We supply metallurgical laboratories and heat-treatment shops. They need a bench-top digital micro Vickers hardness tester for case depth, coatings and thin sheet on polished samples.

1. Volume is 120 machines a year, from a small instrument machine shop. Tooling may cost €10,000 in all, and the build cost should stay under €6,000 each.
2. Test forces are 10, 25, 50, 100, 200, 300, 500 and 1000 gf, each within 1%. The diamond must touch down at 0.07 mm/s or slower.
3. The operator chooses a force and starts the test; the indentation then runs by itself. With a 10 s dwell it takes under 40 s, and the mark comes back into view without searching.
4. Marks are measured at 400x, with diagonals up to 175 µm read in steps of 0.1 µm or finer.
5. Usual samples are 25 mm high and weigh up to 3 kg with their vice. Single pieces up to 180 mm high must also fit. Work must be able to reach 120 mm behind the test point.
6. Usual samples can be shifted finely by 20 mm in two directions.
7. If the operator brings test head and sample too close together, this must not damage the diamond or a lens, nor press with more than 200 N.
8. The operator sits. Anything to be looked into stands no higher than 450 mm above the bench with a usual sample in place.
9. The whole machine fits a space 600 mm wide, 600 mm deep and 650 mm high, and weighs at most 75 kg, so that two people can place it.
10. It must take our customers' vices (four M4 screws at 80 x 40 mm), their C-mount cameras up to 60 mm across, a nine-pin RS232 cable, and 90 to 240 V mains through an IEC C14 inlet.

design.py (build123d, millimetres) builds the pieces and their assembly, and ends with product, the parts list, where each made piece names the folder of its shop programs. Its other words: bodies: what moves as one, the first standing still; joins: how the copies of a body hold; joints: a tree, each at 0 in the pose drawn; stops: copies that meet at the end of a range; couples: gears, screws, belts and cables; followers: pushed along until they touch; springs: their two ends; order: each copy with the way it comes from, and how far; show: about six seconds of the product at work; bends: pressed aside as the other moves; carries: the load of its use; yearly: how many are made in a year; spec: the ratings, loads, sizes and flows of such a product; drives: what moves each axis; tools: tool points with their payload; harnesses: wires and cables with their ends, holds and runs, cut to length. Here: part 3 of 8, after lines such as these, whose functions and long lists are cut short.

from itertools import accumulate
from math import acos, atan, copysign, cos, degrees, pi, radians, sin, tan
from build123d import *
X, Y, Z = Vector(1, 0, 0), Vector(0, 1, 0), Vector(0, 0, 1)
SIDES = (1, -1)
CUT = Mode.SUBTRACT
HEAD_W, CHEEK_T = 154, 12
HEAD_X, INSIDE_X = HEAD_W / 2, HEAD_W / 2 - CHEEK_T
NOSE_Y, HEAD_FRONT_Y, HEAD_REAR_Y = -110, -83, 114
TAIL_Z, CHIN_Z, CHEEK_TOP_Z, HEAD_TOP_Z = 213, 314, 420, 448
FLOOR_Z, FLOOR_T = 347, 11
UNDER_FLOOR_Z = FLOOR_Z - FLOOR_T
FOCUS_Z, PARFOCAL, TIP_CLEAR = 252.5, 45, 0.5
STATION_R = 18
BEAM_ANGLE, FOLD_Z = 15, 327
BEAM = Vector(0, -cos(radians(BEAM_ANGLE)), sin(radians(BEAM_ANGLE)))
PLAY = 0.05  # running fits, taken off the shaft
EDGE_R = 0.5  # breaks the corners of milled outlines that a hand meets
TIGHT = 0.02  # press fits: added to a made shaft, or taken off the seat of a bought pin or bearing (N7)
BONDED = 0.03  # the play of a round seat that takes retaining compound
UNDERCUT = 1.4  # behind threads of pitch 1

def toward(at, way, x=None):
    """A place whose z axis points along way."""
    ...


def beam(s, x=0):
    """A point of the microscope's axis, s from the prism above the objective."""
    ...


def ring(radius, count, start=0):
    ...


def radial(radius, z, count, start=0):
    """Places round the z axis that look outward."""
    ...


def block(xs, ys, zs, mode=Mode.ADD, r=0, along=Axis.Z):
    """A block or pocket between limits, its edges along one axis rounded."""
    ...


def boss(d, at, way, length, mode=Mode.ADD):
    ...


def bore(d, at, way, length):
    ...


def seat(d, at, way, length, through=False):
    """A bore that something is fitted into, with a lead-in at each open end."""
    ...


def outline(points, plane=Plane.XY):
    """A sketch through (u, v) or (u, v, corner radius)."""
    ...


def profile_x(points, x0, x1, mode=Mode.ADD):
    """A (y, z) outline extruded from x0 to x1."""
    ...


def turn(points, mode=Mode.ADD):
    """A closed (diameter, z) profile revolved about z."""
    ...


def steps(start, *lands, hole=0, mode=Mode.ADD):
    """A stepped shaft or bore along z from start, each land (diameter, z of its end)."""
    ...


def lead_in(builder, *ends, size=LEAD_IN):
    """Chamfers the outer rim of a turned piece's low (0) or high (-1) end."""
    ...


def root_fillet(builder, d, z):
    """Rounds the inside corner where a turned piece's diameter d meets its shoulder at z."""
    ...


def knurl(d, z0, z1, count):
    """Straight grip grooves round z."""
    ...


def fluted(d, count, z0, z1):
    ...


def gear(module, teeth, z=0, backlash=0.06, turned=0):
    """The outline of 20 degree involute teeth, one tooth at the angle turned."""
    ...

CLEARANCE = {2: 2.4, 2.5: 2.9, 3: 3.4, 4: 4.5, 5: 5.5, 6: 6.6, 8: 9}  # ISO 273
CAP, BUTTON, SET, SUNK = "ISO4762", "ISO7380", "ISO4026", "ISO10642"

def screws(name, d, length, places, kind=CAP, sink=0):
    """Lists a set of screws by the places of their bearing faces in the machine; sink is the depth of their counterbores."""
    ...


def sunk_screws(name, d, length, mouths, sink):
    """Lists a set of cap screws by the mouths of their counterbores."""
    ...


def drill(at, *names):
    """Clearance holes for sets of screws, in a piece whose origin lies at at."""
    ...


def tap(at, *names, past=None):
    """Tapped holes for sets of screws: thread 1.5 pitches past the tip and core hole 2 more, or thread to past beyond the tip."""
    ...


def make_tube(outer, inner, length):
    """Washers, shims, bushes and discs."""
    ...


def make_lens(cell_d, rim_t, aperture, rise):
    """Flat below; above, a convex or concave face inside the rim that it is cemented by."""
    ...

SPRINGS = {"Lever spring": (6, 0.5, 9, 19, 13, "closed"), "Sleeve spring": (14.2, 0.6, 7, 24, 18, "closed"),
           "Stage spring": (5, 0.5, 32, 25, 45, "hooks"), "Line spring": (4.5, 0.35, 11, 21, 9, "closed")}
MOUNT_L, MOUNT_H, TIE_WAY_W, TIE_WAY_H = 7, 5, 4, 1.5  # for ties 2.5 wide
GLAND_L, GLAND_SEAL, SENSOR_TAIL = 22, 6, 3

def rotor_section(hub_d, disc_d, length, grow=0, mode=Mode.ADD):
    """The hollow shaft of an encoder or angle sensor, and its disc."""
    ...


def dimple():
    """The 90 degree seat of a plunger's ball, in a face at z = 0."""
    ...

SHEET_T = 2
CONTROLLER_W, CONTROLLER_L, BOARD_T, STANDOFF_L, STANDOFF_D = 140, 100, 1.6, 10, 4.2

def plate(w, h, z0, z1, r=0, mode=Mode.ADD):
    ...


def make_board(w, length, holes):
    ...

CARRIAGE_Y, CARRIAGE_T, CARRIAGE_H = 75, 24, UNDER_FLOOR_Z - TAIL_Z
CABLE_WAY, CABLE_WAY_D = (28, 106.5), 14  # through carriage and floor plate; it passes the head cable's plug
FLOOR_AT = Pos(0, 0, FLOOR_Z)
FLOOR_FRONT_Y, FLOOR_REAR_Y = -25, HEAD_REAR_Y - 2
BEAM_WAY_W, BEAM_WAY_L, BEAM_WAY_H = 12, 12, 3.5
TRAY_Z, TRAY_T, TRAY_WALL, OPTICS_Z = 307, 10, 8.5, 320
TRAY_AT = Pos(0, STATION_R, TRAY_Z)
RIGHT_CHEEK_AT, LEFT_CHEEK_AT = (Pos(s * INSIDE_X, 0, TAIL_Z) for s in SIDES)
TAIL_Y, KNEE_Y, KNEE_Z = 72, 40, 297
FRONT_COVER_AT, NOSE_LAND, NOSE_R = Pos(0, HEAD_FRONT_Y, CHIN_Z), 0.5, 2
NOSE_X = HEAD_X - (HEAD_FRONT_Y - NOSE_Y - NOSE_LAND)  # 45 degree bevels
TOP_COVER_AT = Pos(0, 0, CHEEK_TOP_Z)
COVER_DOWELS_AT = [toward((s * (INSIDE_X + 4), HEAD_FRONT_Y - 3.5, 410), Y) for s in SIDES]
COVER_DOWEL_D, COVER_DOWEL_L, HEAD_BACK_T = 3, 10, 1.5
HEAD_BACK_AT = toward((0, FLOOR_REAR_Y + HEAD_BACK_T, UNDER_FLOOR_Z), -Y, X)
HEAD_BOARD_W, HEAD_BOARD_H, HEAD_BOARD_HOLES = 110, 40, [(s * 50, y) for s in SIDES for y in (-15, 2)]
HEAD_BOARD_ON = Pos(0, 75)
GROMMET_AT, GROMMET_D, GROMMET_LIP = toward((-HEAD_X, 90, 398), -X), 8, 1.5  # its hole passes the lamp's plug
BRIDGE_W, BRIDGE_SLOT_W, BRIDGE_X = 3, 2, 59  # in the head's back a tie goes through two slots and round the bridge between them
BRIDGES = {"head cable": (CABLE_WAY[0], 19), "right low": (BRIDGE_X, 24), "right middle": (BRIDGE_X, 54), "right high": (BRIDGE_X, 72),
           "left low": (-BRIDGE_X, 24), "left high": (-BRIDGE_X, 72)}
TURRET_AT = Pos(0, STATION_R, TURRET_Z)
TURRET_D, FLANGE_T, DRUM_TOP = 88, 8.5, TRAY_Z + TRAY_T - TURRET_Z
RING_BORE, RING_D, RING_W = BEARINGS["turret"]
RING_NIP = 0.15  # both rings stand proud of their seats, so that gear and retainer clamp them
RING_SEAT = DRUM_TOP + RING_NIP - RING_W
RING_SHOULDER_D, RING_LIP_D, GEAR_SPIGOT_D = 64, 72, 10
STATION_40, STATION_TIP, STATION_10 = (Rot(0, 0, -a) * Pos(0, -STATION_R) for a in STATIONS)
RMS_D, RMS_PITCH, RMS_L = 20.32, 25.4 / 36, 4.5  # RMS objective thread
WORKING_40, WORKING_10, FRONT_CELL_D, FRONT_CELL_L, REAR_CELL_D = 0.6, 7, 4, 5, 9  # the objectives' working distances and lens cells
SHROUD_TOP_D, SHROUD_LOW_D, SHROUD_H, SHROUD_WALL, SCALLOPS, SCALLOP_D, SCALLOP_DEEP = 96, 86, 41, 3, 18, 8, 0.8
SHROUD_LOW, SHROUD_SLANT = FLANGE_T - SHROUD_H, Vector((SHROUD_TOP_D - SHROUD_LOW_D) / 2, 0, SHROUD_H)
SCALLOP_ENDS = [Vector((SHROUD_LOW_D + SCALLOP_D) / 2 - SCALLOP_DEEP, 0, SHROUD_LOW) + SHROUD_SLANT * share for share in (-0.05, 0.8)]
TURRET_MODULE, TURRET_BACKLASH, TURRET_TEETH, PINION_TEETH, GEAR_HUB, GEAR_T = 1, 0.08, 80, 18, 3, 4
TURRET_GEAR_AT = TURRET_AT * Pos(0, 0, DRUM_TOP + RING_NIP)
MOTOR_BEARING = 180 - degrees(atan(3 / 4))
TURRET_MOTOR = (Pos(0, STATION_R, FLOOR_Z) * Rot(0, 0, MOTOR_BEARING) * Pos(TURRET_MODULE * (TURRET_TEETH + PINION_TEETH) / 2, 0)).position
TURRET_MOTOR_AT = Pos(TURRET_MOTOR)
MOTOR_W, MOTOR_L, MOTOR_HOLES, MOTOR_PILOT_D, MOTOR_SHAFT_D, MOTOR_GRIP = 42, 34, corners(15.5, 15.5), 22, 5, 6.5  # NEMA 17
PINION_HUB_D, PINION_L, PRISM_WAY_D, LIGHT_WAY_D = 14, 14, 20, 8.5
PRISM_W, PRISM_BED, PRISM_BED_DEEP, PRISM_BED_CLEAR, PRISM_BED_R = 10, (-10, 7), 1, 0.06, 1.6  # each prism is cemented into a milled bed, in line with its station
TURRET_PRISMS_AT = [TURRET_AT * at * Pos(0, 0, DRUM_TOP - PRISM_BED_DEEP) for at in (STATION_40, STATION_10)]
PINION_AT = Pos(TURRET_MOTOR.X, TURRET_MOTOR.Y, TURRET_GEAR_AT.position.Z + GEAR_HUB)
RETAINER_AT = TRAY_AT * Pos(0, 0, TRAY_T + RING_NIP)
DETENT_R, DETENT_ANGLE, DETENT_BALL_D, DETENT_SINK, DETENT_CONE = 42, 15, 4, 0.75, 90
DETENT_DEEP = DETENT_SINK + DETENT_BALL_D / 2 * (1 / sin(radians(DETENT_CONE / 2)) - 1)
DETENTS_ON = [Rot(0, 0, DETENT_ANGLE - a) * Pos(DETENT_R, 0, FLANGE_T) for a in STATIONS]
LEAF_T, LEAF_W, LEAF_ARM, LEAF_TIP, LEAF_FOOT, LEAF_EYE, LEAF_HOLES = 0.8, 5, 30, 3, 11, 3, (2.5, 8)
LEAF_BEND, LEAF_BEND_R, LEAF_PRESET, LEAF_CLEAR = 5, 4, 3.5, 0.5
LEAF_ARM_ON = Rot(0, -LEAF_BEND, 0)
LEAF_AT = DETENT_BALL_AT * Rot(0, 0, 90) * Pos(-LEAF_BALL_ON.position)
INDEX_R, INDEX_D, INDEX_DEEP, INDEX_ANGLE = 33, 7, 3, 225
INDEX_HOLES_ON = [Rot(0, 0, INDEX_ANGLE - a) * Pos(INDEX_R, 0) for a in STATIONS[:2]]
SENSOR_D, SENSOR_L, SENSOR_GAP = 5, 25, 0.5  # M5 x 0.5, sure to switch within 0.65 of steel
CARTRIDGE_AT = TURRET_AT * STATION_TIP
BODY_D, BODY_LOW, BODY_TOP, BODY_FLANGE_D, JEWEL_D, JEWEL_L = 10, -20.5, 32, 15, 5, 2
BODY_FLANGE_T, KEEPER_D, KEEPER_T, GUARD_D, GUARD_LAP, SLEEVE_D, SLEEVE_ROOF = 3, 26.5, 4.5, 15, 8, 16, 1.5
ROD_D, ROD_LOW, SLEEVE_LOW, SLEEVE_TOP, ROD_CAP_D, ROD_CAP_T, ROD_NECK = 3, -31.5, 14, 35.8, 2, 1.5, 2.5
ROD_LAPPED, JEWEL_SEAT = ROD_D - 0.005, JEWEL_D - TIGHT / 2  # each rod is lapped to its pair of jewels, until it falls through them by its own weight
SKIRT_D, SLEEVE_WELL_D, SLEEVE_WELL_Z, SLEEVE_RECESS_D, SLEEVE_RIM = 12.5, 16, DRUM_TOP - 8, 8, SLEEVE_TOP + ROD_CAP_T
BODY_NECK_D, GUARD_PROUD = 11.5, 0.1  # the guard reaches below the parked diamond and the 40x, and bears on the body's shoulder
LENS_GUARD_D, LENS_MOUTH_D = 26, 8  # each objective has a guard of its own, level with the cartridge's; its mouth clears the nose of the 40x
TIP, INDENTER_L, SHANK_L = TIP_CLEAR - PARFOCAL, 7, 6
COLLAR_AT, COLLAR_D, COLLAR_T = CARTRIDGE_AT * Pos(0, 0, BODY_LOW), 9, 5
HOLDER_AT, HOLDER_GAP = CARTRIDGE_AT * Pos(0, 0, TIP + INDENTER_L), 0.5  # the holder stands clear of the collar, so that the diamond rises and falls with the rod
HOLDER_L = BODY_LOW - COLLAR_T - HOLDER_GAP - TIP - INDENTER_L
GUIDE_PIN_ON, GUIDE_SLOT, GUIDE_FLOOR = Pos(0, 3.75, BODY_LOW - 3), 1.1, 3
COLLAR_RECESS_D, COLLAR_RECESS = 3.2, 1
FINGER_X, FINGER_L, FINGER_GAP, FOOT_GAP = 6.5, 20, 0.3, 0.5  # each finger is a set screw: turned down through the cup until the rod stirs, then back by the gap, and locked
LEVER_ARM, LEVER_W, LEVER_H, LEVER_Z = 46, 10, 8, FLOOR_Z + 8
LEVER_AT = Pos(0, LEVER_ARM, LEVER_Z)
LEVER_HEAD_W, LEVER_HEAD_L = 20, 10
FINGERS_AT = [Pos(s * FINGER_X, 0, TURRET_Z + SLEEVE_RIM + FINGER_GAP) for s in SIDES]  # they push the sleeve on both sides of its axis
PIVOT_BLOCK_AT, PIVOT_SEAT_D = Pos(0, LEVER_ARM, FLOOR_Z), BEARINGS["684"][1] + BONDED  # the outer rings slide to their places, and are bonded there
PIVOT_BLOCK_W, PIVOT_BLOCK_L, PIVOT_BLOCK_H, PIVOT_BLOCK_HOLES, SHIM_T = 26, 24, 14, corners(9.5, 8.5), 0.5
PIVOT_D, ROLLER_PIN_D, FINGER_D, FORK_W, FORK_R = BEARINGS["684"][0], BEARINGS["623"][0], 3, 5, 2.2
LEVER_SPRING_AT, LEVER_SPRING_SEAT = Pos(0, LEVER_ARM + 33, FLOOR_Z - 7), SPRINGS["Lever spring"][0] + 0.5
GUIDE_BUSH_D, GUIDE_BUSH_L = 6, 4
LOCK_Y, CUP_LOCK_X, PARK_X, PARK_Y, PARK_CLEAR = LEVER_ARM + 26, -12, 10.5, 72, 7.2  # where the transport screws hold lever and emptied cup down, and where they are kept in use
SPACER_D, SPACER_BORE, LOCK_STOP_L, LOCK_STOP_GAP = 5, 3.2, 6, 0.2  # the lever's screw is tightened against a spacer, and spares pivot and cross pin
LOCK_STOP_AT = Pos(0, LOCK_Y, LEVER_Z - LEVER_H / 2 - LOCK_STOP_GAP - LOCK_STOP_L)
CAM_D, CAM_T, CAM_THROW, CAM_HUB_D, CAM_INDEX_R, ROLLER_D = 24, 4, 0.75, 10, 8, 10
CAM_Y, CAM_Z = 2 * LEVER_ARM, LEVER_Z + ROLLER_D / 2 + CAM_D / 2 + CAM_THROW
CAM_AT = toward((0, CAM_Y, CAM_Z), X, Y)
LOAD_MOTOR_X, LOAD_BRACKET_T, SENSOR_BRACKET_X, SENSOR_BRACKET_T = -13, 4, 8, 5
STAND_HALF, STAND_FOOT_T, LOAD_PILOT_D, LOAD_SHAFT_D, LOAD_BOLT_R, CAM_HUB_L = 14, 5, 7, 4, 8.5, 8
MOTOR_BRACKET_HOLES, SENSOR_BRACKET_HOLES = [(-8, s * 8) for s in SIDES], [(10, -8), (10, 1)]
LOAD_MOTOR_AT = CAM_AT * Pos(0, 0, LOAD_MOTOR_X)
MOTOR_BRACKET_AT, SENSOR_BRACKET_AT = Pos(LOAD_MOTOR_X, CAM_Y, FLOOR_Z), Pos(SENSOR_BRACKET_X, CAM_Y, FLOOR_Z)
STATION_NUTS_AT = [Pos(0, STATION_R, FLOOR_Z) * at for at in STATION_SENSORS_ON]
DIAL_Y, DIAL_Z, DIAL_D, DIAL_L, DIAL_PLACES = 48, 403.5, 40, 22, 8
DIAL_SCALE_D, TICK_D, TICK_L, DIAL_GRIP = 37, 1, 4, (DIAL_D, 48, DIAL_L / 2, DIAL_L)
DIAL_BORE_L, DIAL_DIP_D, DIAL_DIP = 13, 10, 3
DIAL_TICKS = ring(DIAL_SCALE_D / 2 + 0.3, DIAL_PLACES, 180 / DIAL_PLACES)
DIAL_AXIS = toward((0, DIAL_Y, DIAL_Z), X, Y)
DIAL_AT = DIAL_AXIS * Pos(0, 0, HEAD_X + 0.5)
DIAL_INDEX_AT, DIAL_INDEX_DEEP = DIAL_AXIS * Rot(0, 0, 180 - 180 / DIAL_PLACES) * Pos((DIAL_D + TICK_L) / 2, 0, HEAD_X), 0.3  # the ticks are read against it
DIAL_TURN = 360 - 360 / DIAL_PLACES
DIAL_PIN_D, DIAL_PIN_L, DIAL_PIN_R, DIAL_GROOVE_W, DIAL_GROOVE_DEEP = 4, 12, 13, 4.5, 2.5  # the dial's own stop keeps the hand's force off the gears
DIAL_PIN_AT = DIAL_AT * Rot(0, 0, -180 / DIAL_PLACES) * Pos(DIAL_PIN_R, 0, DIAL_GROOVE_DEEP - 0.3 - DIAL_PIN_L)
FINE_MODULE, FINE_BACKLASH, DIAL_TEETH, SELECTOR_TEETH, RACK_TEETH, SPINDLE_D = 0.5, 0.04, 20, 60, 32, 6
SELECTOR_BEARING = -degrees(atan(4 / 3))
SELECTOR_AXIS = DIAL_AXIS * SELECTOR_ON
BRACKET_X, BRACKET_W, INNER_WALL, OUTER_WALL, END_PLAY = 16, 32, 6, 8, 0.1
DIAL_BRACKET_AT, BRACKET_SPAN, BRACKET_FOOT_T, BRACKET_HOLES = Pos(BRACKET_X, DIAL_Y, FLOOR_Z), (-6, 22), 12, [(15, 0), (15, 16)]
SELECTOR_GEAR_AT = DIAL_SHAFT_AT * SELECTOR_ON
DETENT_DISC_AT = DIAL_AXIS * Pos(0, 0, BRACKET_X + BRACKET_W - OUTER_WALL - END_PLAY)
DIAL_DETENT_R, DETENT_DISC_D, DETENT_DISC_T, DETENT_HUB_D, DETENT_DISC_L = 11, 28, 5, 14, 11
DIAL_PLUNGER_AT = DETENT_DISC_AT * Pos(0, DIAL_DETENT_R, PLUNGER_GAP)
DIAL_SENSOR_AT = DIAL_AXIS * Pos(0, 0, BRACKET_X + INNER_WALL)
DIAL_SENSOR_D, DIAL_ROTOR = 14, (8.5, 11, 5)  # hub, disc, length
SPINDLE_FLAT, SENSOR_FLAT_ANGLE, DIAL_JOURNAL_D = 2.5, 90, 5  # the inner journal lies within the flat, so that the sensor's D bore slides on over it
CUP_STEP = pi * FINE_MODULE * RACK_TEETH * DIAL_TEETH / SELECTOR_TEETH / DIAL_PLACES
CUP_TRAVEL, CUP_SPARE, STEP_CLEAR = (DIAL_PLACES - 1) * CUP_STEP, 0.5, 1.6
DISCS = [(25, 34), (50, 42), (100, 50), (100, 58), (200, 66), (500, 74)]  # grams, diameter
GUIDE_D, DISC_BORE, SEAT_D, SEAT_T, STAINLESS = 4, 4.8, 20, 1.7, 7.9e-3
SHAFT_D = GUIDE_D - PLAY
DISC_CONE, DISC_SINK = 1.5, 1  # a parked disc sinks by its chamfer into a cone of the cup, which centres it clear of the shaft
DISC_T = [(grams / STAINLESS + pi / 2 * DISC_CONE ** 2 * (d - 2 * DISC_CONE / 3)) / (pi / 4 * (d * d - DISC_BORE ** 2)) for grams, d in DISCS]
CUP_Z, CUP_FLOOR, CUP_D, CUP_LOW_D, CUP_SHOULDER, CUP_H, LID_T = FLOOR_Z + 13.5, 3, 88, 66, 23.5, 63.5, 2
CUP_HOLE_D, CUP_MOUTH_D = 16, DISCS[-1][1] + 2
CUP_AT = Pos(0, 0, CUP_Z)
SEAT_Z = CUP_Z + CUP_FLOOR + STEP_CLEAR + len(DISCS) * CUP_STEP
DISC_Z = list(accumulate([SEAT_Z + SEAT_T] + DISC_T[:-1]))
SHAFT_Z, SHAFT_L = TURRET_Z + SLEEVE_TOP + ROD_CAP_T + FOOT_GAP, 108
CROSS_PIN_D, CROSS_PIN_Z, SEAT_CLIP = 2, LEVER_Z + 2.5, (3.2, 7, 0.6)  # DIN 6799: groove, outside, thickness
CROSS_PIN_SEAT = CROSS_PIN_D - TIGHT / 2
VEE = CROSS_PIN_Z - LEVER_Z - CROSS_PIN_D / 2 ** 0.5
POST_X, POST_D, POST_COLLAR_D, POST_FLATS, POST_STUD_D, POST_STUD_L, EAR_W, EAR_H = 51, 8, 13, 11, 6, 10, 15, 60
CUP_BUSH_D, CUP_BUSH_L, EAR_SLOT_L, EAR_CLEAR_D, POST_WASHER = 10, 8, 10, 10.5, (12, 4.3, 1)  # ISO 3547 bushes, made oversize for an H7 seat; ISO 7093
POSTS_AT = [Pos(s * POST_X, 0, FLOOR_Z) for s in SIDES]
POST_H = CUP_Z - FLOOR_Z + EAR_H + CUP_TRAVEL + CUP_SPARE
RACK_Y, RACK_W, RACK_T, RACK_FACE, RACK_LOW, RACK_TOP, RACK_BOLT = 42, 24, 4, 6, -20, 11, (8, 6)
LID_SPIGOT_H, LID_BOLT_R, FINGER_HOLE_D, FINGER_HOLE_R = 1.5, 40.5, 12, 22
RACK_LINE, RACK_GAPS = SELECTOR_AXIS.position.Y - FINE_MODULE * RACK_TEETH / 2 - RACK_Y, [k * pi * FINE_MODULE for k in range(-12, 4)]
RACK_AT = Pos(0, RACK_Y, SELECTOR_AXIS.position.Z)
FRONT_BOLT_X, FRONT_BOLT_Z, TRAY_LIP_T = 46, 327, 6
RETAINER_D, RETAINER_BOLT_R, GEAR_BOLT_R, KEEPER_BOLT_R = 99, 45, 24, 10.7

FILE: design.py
screws("Centring screw", 2, 5, [CARTRIDGE_AT * p for p in radial(BODY_FLANGE_D / 2 + 5, -2, 3, 90)], SET, 2)  # one looks between the objectives, two away from them
screws("Guard screw", 2, 3, [CARTRIDGE_AT * toward((0, -BODY_D / 2 - 3, BODY_LOW + GUARD_LAP / 2), -Y)], SET)
screws("Collar screw", 2, 3, [COLLAR_AT * toward((0, -COLLAR_D / 2, -COLLAR_T / 2), -Y)], SET, 1)
screws("Indenter screw", 2, 2, [CARTRIDGE_AT * toward((0, -ROD_D / 2 - 2, TIP + INDENTER_L + 3), -Y)], SET, 1)
screws("Lever finger", FINGER_D, FINGER_L, [at * Pos(0, 0, FINGER_L) for at in FINGERS_AT], SET, LEVER_H / 2)
screws("Pivot block screw", 3, 20, [PIVOT_BLOCK_AT * Pos(x, y, PIVOT_BLOCK_H) for x, y in PIVOT_BLOCK_HOLES])
screws("Load motor screw", 3, 8, [LOAD_MOTOR_AT * Pos(s * LOAD_BOLT_R, 0, LOAD_BRACKET_T) for s in SIDES], SUNK)
screws("Motor bracket screw", 3, 10, [MOTOR_BRACKET_AT * Pos(x, y, STAND_FOOT_T) for x, y in MOTOR_BRACKET_HOLES])
screws("Sensor bracket screw", 3, 10, [SENSOR_BRACKET_AT * Pos(x, y, STAND_FOOT_T) for x, y in SENSOR_BRACKET_HOLES])
screws("Cam screw", 3, 4, [CAM_AT * toward((0, 5.5, -5), Y)], SET, 1)
sunk_screws("Dial bracket screw", 4, 12, [DIAL_BRACKET_AT * toward((x, y, -FLOOR_T), -Z) for x, y in BRACKET_HOLES], 5)
screws("Dial screw", 3, 10, [DIAL_AT * toward((12.5, 0, 5), X)], SET, 9)
screws("Detent disc screw", 3, 4, [DETENT_DISC_AT * toward((0, 6.5, -8), Y)], SET, 1)
screws("Selector screw", 3, 4, [SELECTOR_GEAR_AT * toward((6.5, 0, 8), X)], SET, 1)
screws("Dial sensor screw", 2, 6, [DIAL_SENSOR_AT * Pos(0, s * 10.5, 2) for s in SIDES])
screws("Rack screw", 3, 10, [RACK_AT * toward((s * RACK_BOLT[0], RACK_T, RACK_BOLT[1]), Y) for s in SIDES])
screws("Lid screw", 3, 8, [CUP_AT * Pos(0, 0, CUP_H + LID_T) * p for p in ring(LID_BOLT_R, 2)], BUTTON)
screws("Lever transport screw", 3, 20, [FLOOR_AT * Pos(PARK_X, PARK_Y)])
screws("Cup transport screw", 3, 25, [FLOOR_AT * Pos(-PARK_X, PARK_Y)])
screws("Post screw", 4, 8, [at * Pos(0, 0, POST_H + POST_WASHER[2]) for at in POSTS_AT])


# ---------------------------------------------------------------- head: frame and covers
def cheek_blank():
    low, top = CHIN_Z - 1 - TAIL_Z, CHEEK_TOP_Z - TAIL_Z
    with BuildPart() as cheek:
        profile_x([(HEAD_FRONT_Y, low), (KNEE_Y, KNEE_Z - TAIL_Z, 8), (TAIL_Y, 0), (HEAD_REAR_Y, 0), (HEAD_REAR_Y, top), (HEAD_FRONT_Y, top)], 0, CHEEK_T)
        drill(RIGHT_CHEEK_AT, "Cheek screw", "Tail screw")
        tap(RIGHT_CHEEK_AT, "Top cover screw")
        with Locations(RIGHT_CHEEK_AT.inverse() * COVER_DOWELS_AT[0]):
            bore(COVER_DOWEL_D - TIGHT, (0, 0, 0), Z, COVER_DOWEL_L)
    return cheek.part


def make_right_cheek():
    with BuildPart() as cheek:
        add(cheek_blank())
        bore(SPINDLE_D + 0.5, (0, DIAL_Y, DIAL_Z - TAIL_Z), X, CHEEK_T)
        bore(DIAL_PIN_D - TIGHT, (0, DIAL_PIN_AT.position.Y, DIAL_PIN_AT.position.Z - TAIL_Z), X, CHEEK_T)
        with BuildSketch(Plane(RIGHT_CHEEK_AT.inverse() * DIAL_INDEX_AT)):
            SlotCenterToCenter(TICK_L, TICK_D)
        extrude(amount=-DIAL_INDEX_DEEP, mode=CUT)
    return cheek.part


def make_left_cheek():
    blank = mirror(cheek_blank(), Plane.YZ)
    with BuildPart() as cheek:
        add(blank)
        for d, place in ((PLUG_D + 0.5, LAMP_AT), (4.5, PULL_ROD_AT), (GROMMET_D, GROMMET_AT)):
            bore(d, (0, place.position.Y, place.position.Z - TAIL_Z), -X, CHEEK_T)
    return cheek.part


def make_front_cover():
    deep, height = NOSE_Y - HEAD_FRONT_Y, HEAD_TOP_Z - CHIN_Z
    with BuildPart() as cover:
        extrude(outline([(-HEAD_X, 0), (-HEAD_X, -NOSE_LAND), (-NOSE_X, deep, NOSE_R), (NOSE_X, deep, NOSE_R), (HEAD_X, -NOSE_LAND), (HEAD_X, 0)]), amount=height, dir=Z)
        block((-48, 48), (deep + FRONT_WALL, 0), (20, height - 7), CUT, 5.5, Axis.Y)
        bore(WELL_D, WELL_AT.position - FRONT_COVER_AT.position, Z, PORT_CAP_H)
        with Locations(FRONT_COVER_AT.inverse() * TUBE_AT):
            bore(TUBE_FLANGE_D + 0.5, (0, 0, -10), Z, 50)
        with Locations(FRONT_COVER_AT.inverse() * EYE_SOCKET_AT):
            bore(EYE_SOCKET_D + 0.2, (0, 0, 0), -Z, FRONT_WALL)
        with Locations([FRONT_COVER_AT.inverse() * p for p in COVER_DOWELS_AT]):
            bore(COVER_DOWEL_D, (0, 0, -0.5), Z, COVER_DOWEL_L)
        tap(FRONT_COVER_AT, "Front cover screw")
    return cover.part


def make_top_cover():
    height, well = HEAD_TOP_Z - CHEEK_TOP_Z, WELL_AT.position - TOP_COVER_AT.position
    with BuildPart() as cover:
        block((-HEAD_X, HEAD_X), (HEAD_FRONT_Y + 0.2, HEAD_REAR_Y), (0, height), r=EDGE_R)
        for front, ceiling in ((HEAD_FRONT_Y + 3, well.Z - WELL_FLOOR_T), (well.Y + WELL_D / 2 + 3, height - 3)):
            block((2 - INSIDE_X, INSIDE_X - 2), (front, HEAD_REAR_Y - 3), (0, ceiling), CUT, 8.5)
        bore(WELL_D, well, Z, PORT_CAP_H)
        bore(PORT_D + 0.5, (0, CAMERA_AT.position.Y, 0), Z, height)
        drill(TOP_COVER_AT, "Top cover screw")
    return cover.part


def make_head_back():
    with BuildPart() as back:
        block((0.3 - INSIDE_X, INSIDE_X - 0.3), (0.3, CHEEK_TOP_Z - UNDER_FLOOR_Z - 0.3), (0, HEAD_BACK_T), r=1)
        with Locations(HEAD_BOARD_ON), Locations(HEAD_BOARD_HOLES):
            bore(STANDOFF_D, (0, 0, 0), Z, HEAD_BACK_T)
        with BuildSketch(), Locations(*BRIDGES.values()), GridLocations(BRIDGE_W + BRIDGE_SLOT_W, 0, 2, 1):
            SlotCenterToCenter(TIE_WAY_W, BRIDGE_SLOT_W, rotation=90)
        extrude(amount=HEAD_BACK_T, mode=CUT)
        drill(HEAD_BACK_AT, "Head back screw")
    return back.part


def make_head_board():
    return make_board(HEAD_BOARD_W, HEAD_BOARD_H, HEAD_BOARD_HOLES)


def make_floor_plate():
    with BuildPart() as floor:
        block((-INSIDE_X, INSIDE_X), (FLOOR_FRONT_Y, FLOOR_REAR_Y), (-FLOOR_T, 0))
        steps(-FLOOR_T, (GUIDE_D + 1, -GUIDE_BUSH_L), (GUIDE_BUSH_D, 0), mode=CUT)  # H7 for a bush to ISO 3547
        for d, x, y in ((MOTOR_PILOT_D, TURRET_MOTOR.X, TURRET_MOTOR.Y), (3, 0, LOCK_Y), (3, CUP_LOCK_X, 0)):
            bore(d, (x, y, 0), -Z, FLOOR_T)
        with Locations((CABLE_WAY[0], FLOOR_REAR_Y)):  # notch for the head cable, which the head's back closes
            plate(CABLE_WAY_D + 2, CABLE_WAY_D + 2 * (FLOOR_REAR_Y - CABLE_WAY[1]), -FLOOR_T, 0, 4.5, CUT)
        for d, places in ((FINGER_D + 1.5, FINGERS_AT), (SENSOR_D, STATION_NUTS_AT), (POST_STUD_D, POSTS_AT)):
            for place in places:
                bore(d, (place.position.X, place.position.Y, 0), -Z, FLOOR_T)
        for d, place in ((LEVER_SPRING_SEAT, LEVER_SPRING_AT), (SPACER_D + CEMENT, LOCK_STOP_AT)):
            bore(d, place.position - FLOOR_AT.position, Z, FLOOR_T)
        with Locations((0, FLOOR_FRONT_Y, -FLOOR_T)):
            plate(BEAM_WAY_W, 2 * BEAM_WAY_L, 0, BEAM_WAY_H, 4.5, CUT)  # lets the rising beam pass
        bore(CLEARANCE[3], (-PARK_X, PARK_Y, 0), -Z, PARK_CLEAR)  # for the plain shank of the longer screw
        tap(FLOOR_AT, "Lever transport screw", "Cup transport screw", past=0)
        drill(FLOOR_AT, "Floor screw", "Turret motor screw", "Dial bracket screw")
        tap(FLOOR_AT, "Cheek screw", "Tray screw", "Head back screw", "Pivot block screw", "Motor bracket screw", "Sensor bracket screw", "Clip screw")
    return floor.part


def make_turret_tray():
    front, step, rear = HEAD_FRONT_Y - STATION_R, OPTICS_Y - STATION_R, CARRIAGE_Y - STATION_R - 0.2
    chin, shelf, top, inner = CHIN_Z - TRAY_Z, OPTICS_Z - TRAY_Z, UNDER_FLOOR_Z - TRAY_Z, INSIDE_X - TRAY_WALL
    wall = FLOOR_FRONT_Y - STATION_R
    with BuildPart() as tray:
        profile_x([(front, chin), (step, chin), (step, 0), (rear, 0), (rear, top), (wall, top), (wall, shelf), (front + TRAY_LIP_T, shelf),
                   (front + TRAY_LIP_T, top), (front, top)], 0.1 - INSIDE_X, INSIDE_X - 0.1)
        block((-inner, inner), (step + 1, rear + 10), (TRAY_T, top), CUT, 5.5)
        block((-OPTICS_W / 2 - 2, OPTICS_W / 2 + 2), (front, step), (shelf, top), CUT)
        seat(RING_D, (0, 0, TRAY_T), -Z, RING_W - RING_NIP)  # crossed roller ring
        bore(RING_LIP_D, (0, 0, 0), Z, TRAY_T)
        with Locations(TRAY_AT.inverse() * LEAF_AT):
            block((-LEAF_ARM - LEAF_TIP - 2, LEAF_FOOT + 2), [s * (LEAF_W / 2 + LEAF_CLEAR) for s in SIDES], (-TRAY_T, LEAF_T), CUT, 2.6)
        drill(TRAY_AT, "Tray screw", "Front cover screw", "Optics screw")
        tap(TRAY_AT, "Retainer screw", "Leaf screw", past=5)
    return tray.part


# ---------------------------------------------------------------- head: turret and indenter
def make_turret():
    with BuildPart() as turret:
        steps(0, (TURRET_D, 2.5), (TURRET_D - 2, 6), (TURRET_D, FLANGE_T), (RING_SHOULDER_D, RING_SEAT), (RING_BORE, DRUM_TOP), (GEAR_SPIGOT_D - PLAY, DRUM_TOP + GEAR_HUB))
        for d, z in ((RING_SHOULDER_D, FLANGE_T), (RING_BORE, RING_SEAT), (GEAR_SPIGOT_D - PLAY, DRUM_TOP)):
            root_fillet(turret, d, z)
        with Locations(STATION_40, STATION_10):
            steps(0, (RMS_D, RMS_L + 1.5), (RMS_D - RMS_PITCH, RMS_L + 3), (LIGHT_WAY_D, DRUM_TOP), mode=CUT)
            block([s * (PRISM_W / 2 + PRISM_BED_CLEAR) for s in SIDES], PRISM_BED, (DRUM_TOP - PRISM_BED_DEEP, DRUM_TOP), CUT, PRISM_BED_R)
        with Locations(STATION_TIP):
            steps(0, (BODY_D + 1, SLEEVE_WELL_Z), (SLEEVE_WELL_D, DRUM_TOP), mode=CUT)
        with Locations(DETENTS_ON):
            turn([(0, -DETENT_DEEP), (2 * DETENT_DEEP * tan(radians(DETENT_CONE / 2)), 0), (0, 0)], CUT)
        tap(TURRET_AT, "Turret gear screw", "Ring screw")
    return turret.part


def make_detent_leaf():
    tip = [(LEAF_ARM_ON * Pos(-LEAF_ARM - LEAF_TIP, 0, z)).position for z in (LEAF_T, 0)]
    with BuildPart() as leaf:  # as it sits; free, it is bent further by LEAF_PRESET
        side = outline([(LEAF_FOOT, 0), (LEAF_FOOT, LEAF_T), (-LEAF_T * tan(radians(LEAF_BEND / 2)), LEAF_T, LEAF_BEND_R + LEAF_T),
                        *[(p.X, p.Z) for p in tip], (0, 0, LEAF_BEND_R)], Plane.XZ)
        extrude(side, amount=LEAF_W / 2, both=True)
        with Locations(LEAF_ARM_ON):
            bore(LEAF_EYE, (-LEAF_ARM, 0, 0), Z, LEAF_T)
        drill(LEAF_AT, "Leaf screw")
    return leaf.part


def make_detent_ball():
    with BuildPart() as ball:
        Sphere(DETENT_BALL_D / 2)
    return ball.part


def make_turret_gear():
    with BuildPart() as wheel:
        steps(0, (RING_SHOULDER_D, GEAR_HUB))
        extrude(gear(TURRET_MODULE, TURRET_TEETH, GEAR_HUB, TURRET_BACKLASH, MOTOR_BEARING), amount=GEAR_T, dir=Z)
        seat(GEAR_SPIGOT_D, (0, 0, 0), Z, GEAR_HUB + GEAR_T)
        with Locations(STATION_40, STATION_TIP, STATION_10):
            bore(PRISM_WAY_D, (0, 0, 0), Z, GEAR_HUB + GEAR_T)
        with Locations(INDEX_HOLES_ON):
            bore(INDEX_D, (0, 0, GEAR_HUB + GEAR_T), -Z, INDEX_DEEP)
        drill(TURRET_GEAR_AT, "Turret gear screw")
    return wheel.part


def make_turret_pinion():
    with BuildPart() as pinion:
        extrude(gear(TURRET_MODULE, PINION_TEETH, 0, TURRET_BACKLASH, MOTOR_BEARING + 180 + 180 / PINION_TEETH), amount=GEAR_T + 1, dir=Z)
        steps(GEAR_T + 1, (PINION_HUB_D, PINION_L))
        bore(MOTOR_SHAFT_D, (0, 0, 0), Z, PINION_L)
        tap(PINION_AT, "Pinion screw", past=2)
    return pinion.part


def make_bearing_retainer():
    with BuildPart() as retainer:
        steps(0, (RETAINER_D, SHEET_T), hole=RING_LIP_D)
        drill(RETAINER_AT, "Retainer screw")
    return retainer.part

def make_shroud():
    start, end = SCALLOP_ENDS
    with BuildPart() as scallop:
        with BuildSketch(Plane.XZ):
            SlotCenterToCenter(2 * (end - start).length, SCALLOP_D, rotation=90)
            Rectangle(SCALLOP_D / 2, 2 * SHROUD_H, align=Align.MIN, mode=Mode.INTERSECT)
        revolve(axis=Axis.Z)
    with BuildPart() as shroud:
        turn([(0, SHROUD_LOW), (SHROUD_LOW_D, SHROUD_LOW), (SHROUD_TOP_D, FLANGE_T), (TURRET_D + 0.1, FLANGE_T), (TURRET_D + 0.1, 0), (TURRET_D - 2, 0),
              (SHROUD_LOW_D - 2 * SHROUD_WALL, SHROUD_LOW + 2), (0, SHROUD_LOW + 2)])
        fillet(shroud.edges().filter_by(GeomType.CIRCLE).sort_by(Axis.Z)[0], 1.5)
        with PolarLocations(0, SCALLOPS):
            add(toward(start, SHROUD_SLANT, Y.cross(SHROUD_SLANT)) * scallop.part, mode=CUT)
        for d, station in ((LENS_GUARD_D + 1, STATION_40), (17, STATION_TIP), (LENS_GUARD_D + 1, STATION_10)):
            bore(d, station.position + Z * SHROUD_LOW, Z, 2)
        tap(TURRET_AT, "Shroud screw", past=0)
    return shroud.part


def make_objective(working_distance):
    front = working_distance - PARFOCAL
    with BuildPart() as objective:
        turn([(0, front), (7, front), (15, front + 4), (19, front + 4), (23, front + 7), (23, 0), (RMS_D, 0), (RMS_D, RMS_L), (0, RMS_L)])
        steps(front, (FRONT_CELL_D, front + FRONT_CELL_L), (REAR_CELL_D, RMS_L), mode=CUT)
        knurl(23, -14, -9, 24)
    return objective.part


def make_lens_guard(working_distance):
    nose, shoulder = TIP - GUARD_PROUD, working_distance - PARFOCAL + 4
    with BuildPart() as guard:  # bears on the objective's shoulder, and is bonded to its barrel
        turn([(LENS_MOUTH_D, nose), (LENS_MOUTH_D + 2, nose), (LENS_GUARD_D, nose + 5), (LENS_GUARD_D, shoulder + 10), (23 + BONDED, shoulder + 10),
              (23 + BONDED, shoulder + 3), (19 + CEMENT, shoulder), (16, shoulder)])
    return guard.part


def make_objective_lenses(working_distance):
    front = working_distance - PARFOCAL
    with BuildPart() as lenses:
        steps(front + 0.3, (FRONT_CELL_D - CEMENT, front + FRONT_CELL_L), (REAR_CELL_D - CEMENT, 0))
        add(make_lens(REAR_CELL_D, 1, LIGHT_WAY_D, 0.6))
    return lenses.part


def make_turret_prism():
    half = PRISM_W / 2
    high, rise = FOLD_Z - TURRET_PRISMS_AT[0].position.Z, half * tan(radians(45 + BEAM_ANGLE / 2))
    chin = -half - 11.5 * tan(radians(BEAM_ANGLE))
    with BuildPart() as prism:  # folds the beam from the objective toward the eyepiece
        profile_x([(chin, 0), (half, 0), (half, high - rise), (-half, high + rise), (chin, high + rise - 11.5)], -half, half)
        block((-half, half), (chin, half), (high + rise - 1, high + rise), CUT)
    return prism.part


def make_cartridge_body():
    with BuildPart() as body:
        steps(BODY_LOW, (BODY_D - PLAY, BODY_LOW + GUARD_LAP), (BODY_NECK_D, -BODY_FLANGE_T), (BODY_FLANGE_D, 0), (BODY_D - PLAY, BODY_TOP),
              hole=JEWEL_SEAT)  # one reamed bore lines up both jewels
        bore(1 + PLAY, GUIDE_PIN_ON.position, Z, 6)
    return body.part


def make_cartridge_ring():
    with BuildPart() as keeper:
        steps(-KEEPER_T, (KEEPER_D, -0.1))
        steps(-KEEPER_T, (BODY_NECK_D + 1, -BODY_FLANGE_T), (BODY_FLANGE_D + 1, 0), mode=CUT)
        drill(CARTRIDGE_AT, "Ring screw")
        tap(CARTRIDGE_AT, "Centring screw", past=0)
    return keeper.part


def make_nose_guard():
    nose = TIP - GUARD_PROUD
    with BuildPart() as guard:
        turn([(5, nose), (8, nose), (GUARD_D, TIP + 6), (GUARD_D, BODY_LOW + GUARD_LAP), (BODY_D, BODY_LOW + GUARD_LAP), (BODY_D, TIP + 5), (5, TIP + 5)])
        tap(CARTRIDGE_AT, "Guard screw", past=1)
    return guard.part


def make_indenter_rod():
    shoulder = SLEEVE_TOP - ROD_NECK
    with BuildPart() as rod:  # M3 below, M2 above; the weight shaft bears on its hardened end
        steps(ROD_LOW, (ROD_D, BODY_LOW - 1), (2.3, BODY_LOW), (ROD_LAPPED, shoulder), (1.4, shoulder + 1), (ROD_CAP_D, SLEEVE_TOP + ROD_CAP_T))
        lead_in(rod, 0, -1, size=0.3)
    return rod.part


def make_rod_cap():
    with BuildPart() as cap:
        steps(-ROD_NECK, (4.6, 0), (7, ROD_CAP_T), hole=ROD_CAP_D)
    return cap.part


def make_rod_collar():
    with BuildPart() as collar:  # stops the rod, which is screwed up or down in it to set the diamond's height, then locked by the set screw
        steps(-COLLAR_T, (COLLAR_D, 0), hole=ROD_D)
        bore(COLLAR_RECESS_D, (0, 0, 0), -Z, COLLAR_RECESS)  # clears the rod's shoulder
        block((-GUIDE_SLOT / 2, GUIDE_SLOT / 2), (GUIDE_FLOOR, 6), (-COLLAR_T, 0), CUT)
        tap(COLLAR_AT, "Collar screw", past=1)
    return collar.part


def make_indenter_holder():
    with BuildPart() as holder:  # 3 mm shank bore below, M3 above, where thread locker holds it on the rod
        steps(0, (6.8, HOLDER_L), hole=ROD_D)
        tap(HOLDER_AT, "Indenter screw", past=1)
    return holder.part


def make_indenter():
    stone = 0.4
    rise = stone / tan(radians(136 / 2))
    with BuildPart() as indenter:  # ISO 6507-2, 136 degree pyramid
        turn([(0, rise), (1.3, rise), (4, 4), (4, INDENTER_L), (ROD_D, INDENTER_L), (ROD_D, INDENTER_L + SHANK_L - 0.5), (0, INDENTER_L + SHANK_L - 0.5)])
        add(Solid.make_loft([Vertex(0, 0, 0), Wire.make_rect(2 * stone, 2 * stone, Plane.XY.offset(rise))]))
    return indenter.part


def make_lifting_sleeve():
    with BuildPart() as sleeve:  # its skirt guides it inside the spring, and the rod cap lies flush with its rim
        steps(SLEEVE_LOW, (SKIRT_D, SLEEVE_WELL_Z + SPRINGS["Sleeve spring"][4]), (SLEEVE_D, SLEEVE_RIM))
        lead_in(sleeve, -1)
        steps(SLEEVE_LOW, (BODY_D, SLEEVE_TOP - SLEEVE_ROOF), (5.5, SLEEVE_TOP), (SLEEVE_RECESS_D, SLEEVE_RIM), mode=CUT)
    return sleeve.part


def make_turret_motor():
    with BuildPart() as case:  # NEMA 17
        plate(MOTOR_W, MOTOR_W, 0, MOTOR_L)
        chamfer(case.edges().filter_by(Axis.Z), 4)
        steps(-2, (MOTOR_PILOT_D - PLAY, 0))
        bore(MOTOR_SHAFT_D + 0.1, (0, 0, -2), Z, 30)
        tap(TURRET_MOTOR_AT, "Turret motor screw", past=1)
    return case.part


def make_motor_shaft(d, inside, out, flat):
    with BuildPart() as shaft:  # toward -z, its flat toward +x
        steps(-out, (d, inside))
        block((d / 2 - 0.5, d), (-d, d), (-out, flat - out), CUT)
    return shaft.part


def make_sensor():
    with BuildPart() as sensor:
        steps(0, (SENSOR_D, SENSOR_L), (3, SENSOR_L + SENSOR_TAIL))
    return sensor.part


# ---------------------------------------------------------------- head: lever, cam and weights, all
def make_lever():
    neck = LEVER_HEAD_L / 2 - LEVER_ARM
    half = [(LEVER_HEAD_W / 2, neck - LEVER_HEAD_L), (LEVER_HEAD_W / 2, neck), (LEVER_W / 2, neck, FORK_R), (LEVER_W / 2, LEVER_ARM + 4)]
    with BuildPart() as lever:
        extrude(outline(half + [(-x, *rest) for x, *rest in reversed(half)]), amount=LEVER_H / 2, both=True)
        profile_x([(-LEVER_ARM, VEE), (-LEVER_ARM + 4, VEE + 4), (-LEVER_ARM - 4, VEE + 4)], -LEVER_W, LEVER_W, CUT)  # for the cross pin
        for fork in ((-LEVER_ARM - 10, -LEVER_ARM + 3), (LEVER_ARM - 8, LEVER_ARM + 10)):  # round the weight shaft and the roller
            block((-FORK_W / 2, FORK_W / 2), fork, (-LEVER_H, LEVER_H), CUT, FORK_R)
        bore(PIVOT_D - TIGHT, (-LEVER_W / 2, 0, 0), X, LEVER_W)
        bore(ROLLER_PIN_D - TIGHT, (-LEVER_W / 2, LEVER_ARM, 0), X, LEVER_W)
        bore(LEVER_SPRING_SEAT, LEVER_SPRING_AT.position - LEVER_AT.position, Z, SPRINGS["Lever spring"][4])
        bore(CLEARANCE[3], (0, LOCK_Y - LEVER_ARM, -LEVER_H / 2), Z, LEVER_H)
        tap(LEVER_AT, "Lever finger", past=0)
    return lever.part


def make_pivot_block():
    with BuildPart() as pivot:
        plate(PIVOT_BLOCK_W, PIVOT_BLOCK_L, 0, PIVOT_BLOCK_H)
        plate(LEVER_W + 2 * SHIM_T, PIVOT_BLOCK_L, LEVER_Z - FLOOR_Z - LEVER_H / 2 - 1, PIVOT_BLOCK_H, mode=CUT)
        seat(PIVOT_SEAT_D, (-PIVOT_BLOCK_W / 2, 0, LEVER_Z - FLOOR_Z), X, PIVOT_BLOCK_W, through=True)
        drill(PIVOT_BLOCK_AT, "Pivot block screw")
    return pivot.part


def make_cam():
    with BuildPart() as cam:
        boss(CAM_D, (0, -CAM_THROW, -CAM_T / 2), Z, CAM_T)
        steps(-CAM_HUB_L, (CAM_HUB_D, -CAM_T / 2))
        root_fillet(cam, CAM_HUB_D, -CAM_T / 2)
        bore(LOAD_SHAFT_D, (0, 0, -CAM_HUB_L), Z, CAM_HUB_L + CAM_T / 2)
        bore(4, (CAM_INDEX_R, 0, -CAM_T / 2), Z, CAM_T)  # seen by the home and the load sensor
        tap(CAM_AT, "Cam screw", past=1)
    return cam.part


def make_load_motor():
    with BuildPart() as case:
        steps(-48, (24, -23), (25, 0), (LOAD_PILOT_D - PLAY, 2.5))
        bore(LOAD_SHAFT_D + 0.1, (0, 0, 2.5), -Z, 20)
        tap(LOAD_MOTOR_AT, "Load motor screw", past=1)
    return case.part


def make_motor_bracket():
    with BuildPart() as bracket:
        block((0, LOAD_BRACKET_T), (-STAND_HALF, STAND_HALF), (0, CAM_Z - FLOOR_Z + 10))
        block((-STAND_HALF, 0), (-STAND_HALF, STAND_HALF), (0, STAND_FOOT_T))
        bore(LOAD_PILOT_D, (0, 0, CAM_Z - FLOOR_Z), X, LOAD_BRACKET_T)
        drill(MOTOR_BRACKET_AT, "Load motor screw", "Motor bracket screw")
    return bracket.part


def make_sensor_bracket():
    with BuildPart() as bracket:
        block((0, SENSOR_BRACKET_T), (-STAND_HALF, STAND_HALF), (0, CAM_Z - FLOOR_Z + 6))
        block((SENSOR_BRACKET_T, 15), (-STAND_HALF, 6), (0, STAND_FOOT_T))
        for s in SIDES:
            bore(SENSOR_D, (0, s * CAM_INDEX_R, CAM_Z - FLOOR_Z), X, SENSOR_BRACKET_T)
        drill(SENSOR_BRACKET_AT, "Sensor bracket screw")
    return bracket.part


def make_weight_shaft():
    with BuildPart() as shaft:
        steps(0, (SHAFT_D, SHAFT_L))
        chamfer(shaft.edges().filter_by(GeomType.CIRCLE), 0.4)
        steps(SEAT_Z - SHAFT_Z - SEAT_CLIP[2], (SHAFT_D, SEAT_Z - SHAFT_Z + PLAY), hole=SEAT_CLIP[0], mode=CUT)
        bore(CROSS_PIN_SEAT, (-SHAFT_D, 0, CROSS_PIN_Z - SHAFT_Z), X, 2 * SHAFT_D)
    return shaft.part


def make_weight_seat():
    return make_tube(SEAT_D, SHAFT_D - TIGHT, SEAT_T)


def make_weight(k):
    with BuildPart() as disc:
        steps(0, (DISCS[k][1], DISC_T[k]), hole=DISC_BORE)
        lead_in(disc, 0, size=DISC_CONE)
    return disc.part


def make_weight_cup():
    inside, ledge = [(0, 0), (CUP_HOLE_D, 0), (CUP_HOLE_D, CUP_FLOOR)], CUP_FLOOR
    for k, (grams, d) in enumerate(DISCS):  # each cone picks up one disc, a dial step after the one above
        below, ledge = ledge, DISC_Z[k] + DISC_SINK - CUP_Z - STEP_CLEAR - (len(DISCS) - 1 - k) * CUP_STEP
        mouth = d - 2 * (DISC_CONE - DISC_SINK)
        inside += [(mouth - 2 * DISC_CONE, below), (mouth - 2 * DISC_CONE, ledge - DISC_CONE), (mouth, ledge)]
    with BuildPart() as cup:
        for d, low, high in ((CUP_LOW_D, 0, CUP_SHOULDER), (CUP_D, CUP_SHOULDER, EAR_H)):
            with BuildSketch(Plane.XY.offset(low)) as eared:
                Circle(d / 2)
                SlotCenterToCenter(2 * POST_X, EAR_W)
                fillet(eared.vertices().sort_by_distance((0, 0, 0))[:4], 7)
            extrude(amount=high - low)
        steps(EAR_H, (CUP_D, CUP_H))
        turn(inside + [(CUP_MOUTH_D, ledge), (CUP_MOUTH_D, CUP_H), (0, CUP_H)], CUT)
        block((-CUP_D / 2, CUP_D / 2), (RACK_Y, CUP_D), (0, CUP_H), CUT)
        bore(CUP_BUSH_D, (POST_X, 0, 0), Z, EAR_H)  # the right post guides, in two lined bushes
        bore(EAR_CLEAR_D, (-POST_X, 0, CUP_BUSH_L), Z, EAR_H)
        with BuildSketch(), Locations((-POST_X, 0)):  # the left post only keeps the cup from turning
            SlotOverall(EAR_SLOT_L, POST_D)
        extrude(amount=CUP_BUSH_L, mode=CUT)
        bore(CLEARANCE[3], (CUP_LOCK_X, 0, 0), Z, CUP_FLOOR)
        tap(CUP_AT, "Rack screw", "Lid screw")
    return cup.part


def make_cup_lid():
    with BuildPart() as lid:
        steps(-LID_SPIGOT_H, (CUP_MOUTH_D - PLAY, 0), (CUP_D, LID_T), hole=GUIDE_D)
        for s in SIDES:
            bore(FINGER_HOLE_D, (0, s * FINGER_HOLE_R, LID_T), -Z, LID_T + LID_SPIGOT_H)
        drill(CUP_AT * Pos(0, 0, CUP_H), "Lid screw")
    return lid.part


def make_cup_post():
    with BuildPart() as post:
        steps(-POST_STUD_L, (POST_STUD_D, -1.5), (POST_STUD_D - UNDERCUT, 0), (POST_COLLAR_D, CUP_Z - FLOOR_Z), (POST_D - PLAY, POST_H))
        lead_in(post, 0, -1)
        for s in SIDES:
            block((-POST_COLLAR_D, POST_COLLAR_D), (s * POST_FLATS / 2, s * POST_COLLAR_D), (0, 6), CUT)  # spanner flats
        tap(POSTS_AT[0], "Post screw")
    return post.part


def make_rack():
    gap = [(RACK_LINE + h * FINE_MODULE, (pi / 4 + h * tan(radians(20))) * FINE_MODULE + FINE_BACKLASH / 2) for h in (-1.25, 1)]
    with BuildPart() as rack:
        block((-RACK_W / 2, RACK_W / 2), (0, RACK_T), (RACK_LOW, RACK_TOP))
        block((-RACK_FACE / 2, RACK_FACE / 2), (RACK_T, RACK_LINE + FINE_MODULE), (RACK_LOW, RACK_TOP / 2))
        with BuildSketch(Plane.YZ):
            with Locations([(0, z) for z in RACK_GAPS]):
                Polygon(*gap, *[(y, -z) for y, z in reversed(gap)], align=None)
        extrude(amount=RACK_FACE / 2, both=True, mode=CUT)
        drill(RACK_AT, "Rack screw")
    return rack.part


def flat(z0, z1, angle=0):
    """A set screw's flat on a 6 mm spindle."""
    with Locations(Rot(0, 0, angle)):
        block((SPINDLE_FLAT, SPINDLE_D), (-SPINDLE_D, SPINDLE_D), (z0, z1), CUT)


def make_rack_shaft():
    end = BRACKET_X + BRACKET_W + 12
    with BuildPart() as shaft:
        extrude(gear(FINE_MODULE, RACK_TEETH, -3.5, FINE_BACKLASH, 180), amount=7, dir=Z)
        steps(3.5, (9, BRACKET_X - END_PLAY), (SPINDLE_D - PLAY, end))
        flat(end - 7, end)
    return shaft.part


def make_selector_gear():
    with BuildPart() as wheel:
        steps(0, (14, 11.5))
        extrude(gear(FINE_MODULE, SELECTOR_TEETH, 0.5, FINE_BACKLASH, SELECTOR_BEARING + 180 + 180 / SELECTOR_TEETH), amount=4, dir=Z)
        bore(SPINDLE_D, (0, 0, 0), Z, 12)
        tap(SELECTOR_GEAR_AT, "Selector screw", past=1)
    return wheel.part


def make_dial_shaft():
    end = HEAD_X + DIAL_BORE_L - BRACKET_X - BRACKET_W
    with BuildPart() as shaft:
        steps(-BRACKET_W, (DIAL_JOURNAL_D - PLAY, INNER_WALL - BRACKET_W), (SPINDLE_D - PLAY, end))
        extrude(gear(FINE_MODULE, DIAL_TEETH, 0, FINE_BACKLASH, SELECTOR_BEARING), amount=5, dir=Z)
        flat(end - 11, end)
        flat(INNER_WALL - BRACKET_W, -OUTER_WALL - 5, SENSOR_FLAT_ANGLE)
    return shaft.part


def make_detent_disc():
    with BuildPart() as disc:
        steps(-DETENT_DISC_L, (DETENT_HUB_D, -DETENT_DISC_T), (DETENT_DISC_D, 0), hole=SPINDLE_D)
        root_fillet(disc, DETENT_HUB_D, -DETENT_DISC_T)
        with PolarLocations(DIAL_DETENT_R, DIAL_PLACES):
            dimple()
        tap(DETENT_DISC_AT, "Detent disc screw", past=1)
    return disc.part


def make_dial_bracket():
    top = DIAL_Z - FLOOR_Z + 16
    with BuildPart() as bracket:
        block((0, BRACKET_W), BRACKET_SPAN, (0, top))
        block((INNER_WALL, BRACKET_W - OUTER_WALL), BRACKET_SPAN, (BRACKET_FOOT_T, 2 * top), CUT, 4.5, Axis.Y)
        with Locations(DIAL_BRACKET_AT.inverse() * DIAL_AXIS):
            steps(BRACKET_X, (DIAL_JOURNAL_D, BRACKET_X + BRACKET_W / 2), (SPINDLE_D, BRACKET_X + BRACKET_W), mode=CUT)
        with Locations(DIAL_BRACKET_AT.inverse() * SELECTOR_AXIS):
            bore(SPINDLE_D, (0, 0, BRACKET_X), Z, BRACKET_W)
        with Locations(DIAL_BRACKET_AT.inverse() * DIAL_PLUNGER_AT):
            bore(4, (0, 0, -1), Z, OUTER_WALL + 1)
        tap(DIAL_BRACKET_AT, "Dial bracket screw")
        tap(DIAL_BRACKET_AT, "Dial sensor screw", past=2)
    return bracket.part


def make_dial_sensor():
    with BuildPart() as sensor:
        steps(0, (DIAL_SENSOR_D, DIAL_ROTOR[2]))
        plate(7, 27, 0, 2, 2)
        rotor_section(*DIAL_ROTOR, PLAY, CUT)
        drill(DIAL_SENSOR_AT, "Dial sensor screw")
    return sensor.part


def make_force_dial():
    short = degrees((DIAL_GROOVE_W - DIAL_PIN_D) / 2 / DIAL_PIN_R)
    with BuildPart() as dial:
        turn([(SPINDLE_D, 0), (DIAL_SCALE_D, 0), (DIAL_SCALE_D, DIAL_L / 2), (DIAL_D, DIAL_L / 2 + 0.5), (DIAL_D, DIAL_L - 1), (DIAL_D - 2, DIAL_L),
              (DIAL_DIP_D, DIAL_L), (DIAL_DIP_D, DIAL_L - DIAL_DIP), (0, DIAL_L - DIAL_DIP), (0, DIAL_BORE_L), (SPINDLE_D, DIAL_BORE_L)])
        fluted(*DIAL_GRIP)
        with Locations(DIAL_TICKS):
            bore(TICK_D, (0, 0, 0), Z, TICK_L)  # a tick for each force
        with BuildSketch():  # groove of the stop pin
            with BuildLine(mode=Mode.PRIVATE):
                path = CenterArc((0, 0), DIAL_PIN_R, 180 / DIAL_PLACES + short, DIAL_TURN - 2 * short)
            SlotArc(path, DIAL_GROOVE_W)
        extrude(amount=DIAL_GROOVE_DEEP, dir=Z, mode=CUT)
        tap(DIAL_AT, "Dial screw", past=1)
    return dial.part


# ---------------------------------------------------------------- microscope: _S is a distance along the beam
MIRROR_S, CAMERA_S, TUBE_S, EYE_S = 47, 66, 90, 156
OPTICS_W, OPTICS_Y, OPTICS_H, PLUG_D, BEAM_D = 52, -34, 46, 16, 10
OPTICS_AT = Pos(0, OPTICS_Y, OPTICS_Z)
MIRROR_HOLDER_AT = toward(beam(MIRROR_S), X, BEAM)
MIRROR_ON = Rot(0, 45, 0)
LAMP_AT = toward(beam(MIRROR_S, -HEAD_X), -X, -Y)
LAMP_NECK_L, LAMP_D, LAMP_L, LED_D = 28, 34, 36, 14
LAMP_NECK_D, LAMP_COLLAR_D, LAMP_COLLAR_T, LAMP_SCREWS_ON = 32, 37, 4, 17
LAMP_THREAD_D, LAMP_RELIEF, LAMP_PLUG_L, LENS_D, LENS_T, EYE_LENS_D, EYE_LENS_T, CEMENT = 28, 2, HEAD_X - 12, 18, 5, 14, 4, 0.1
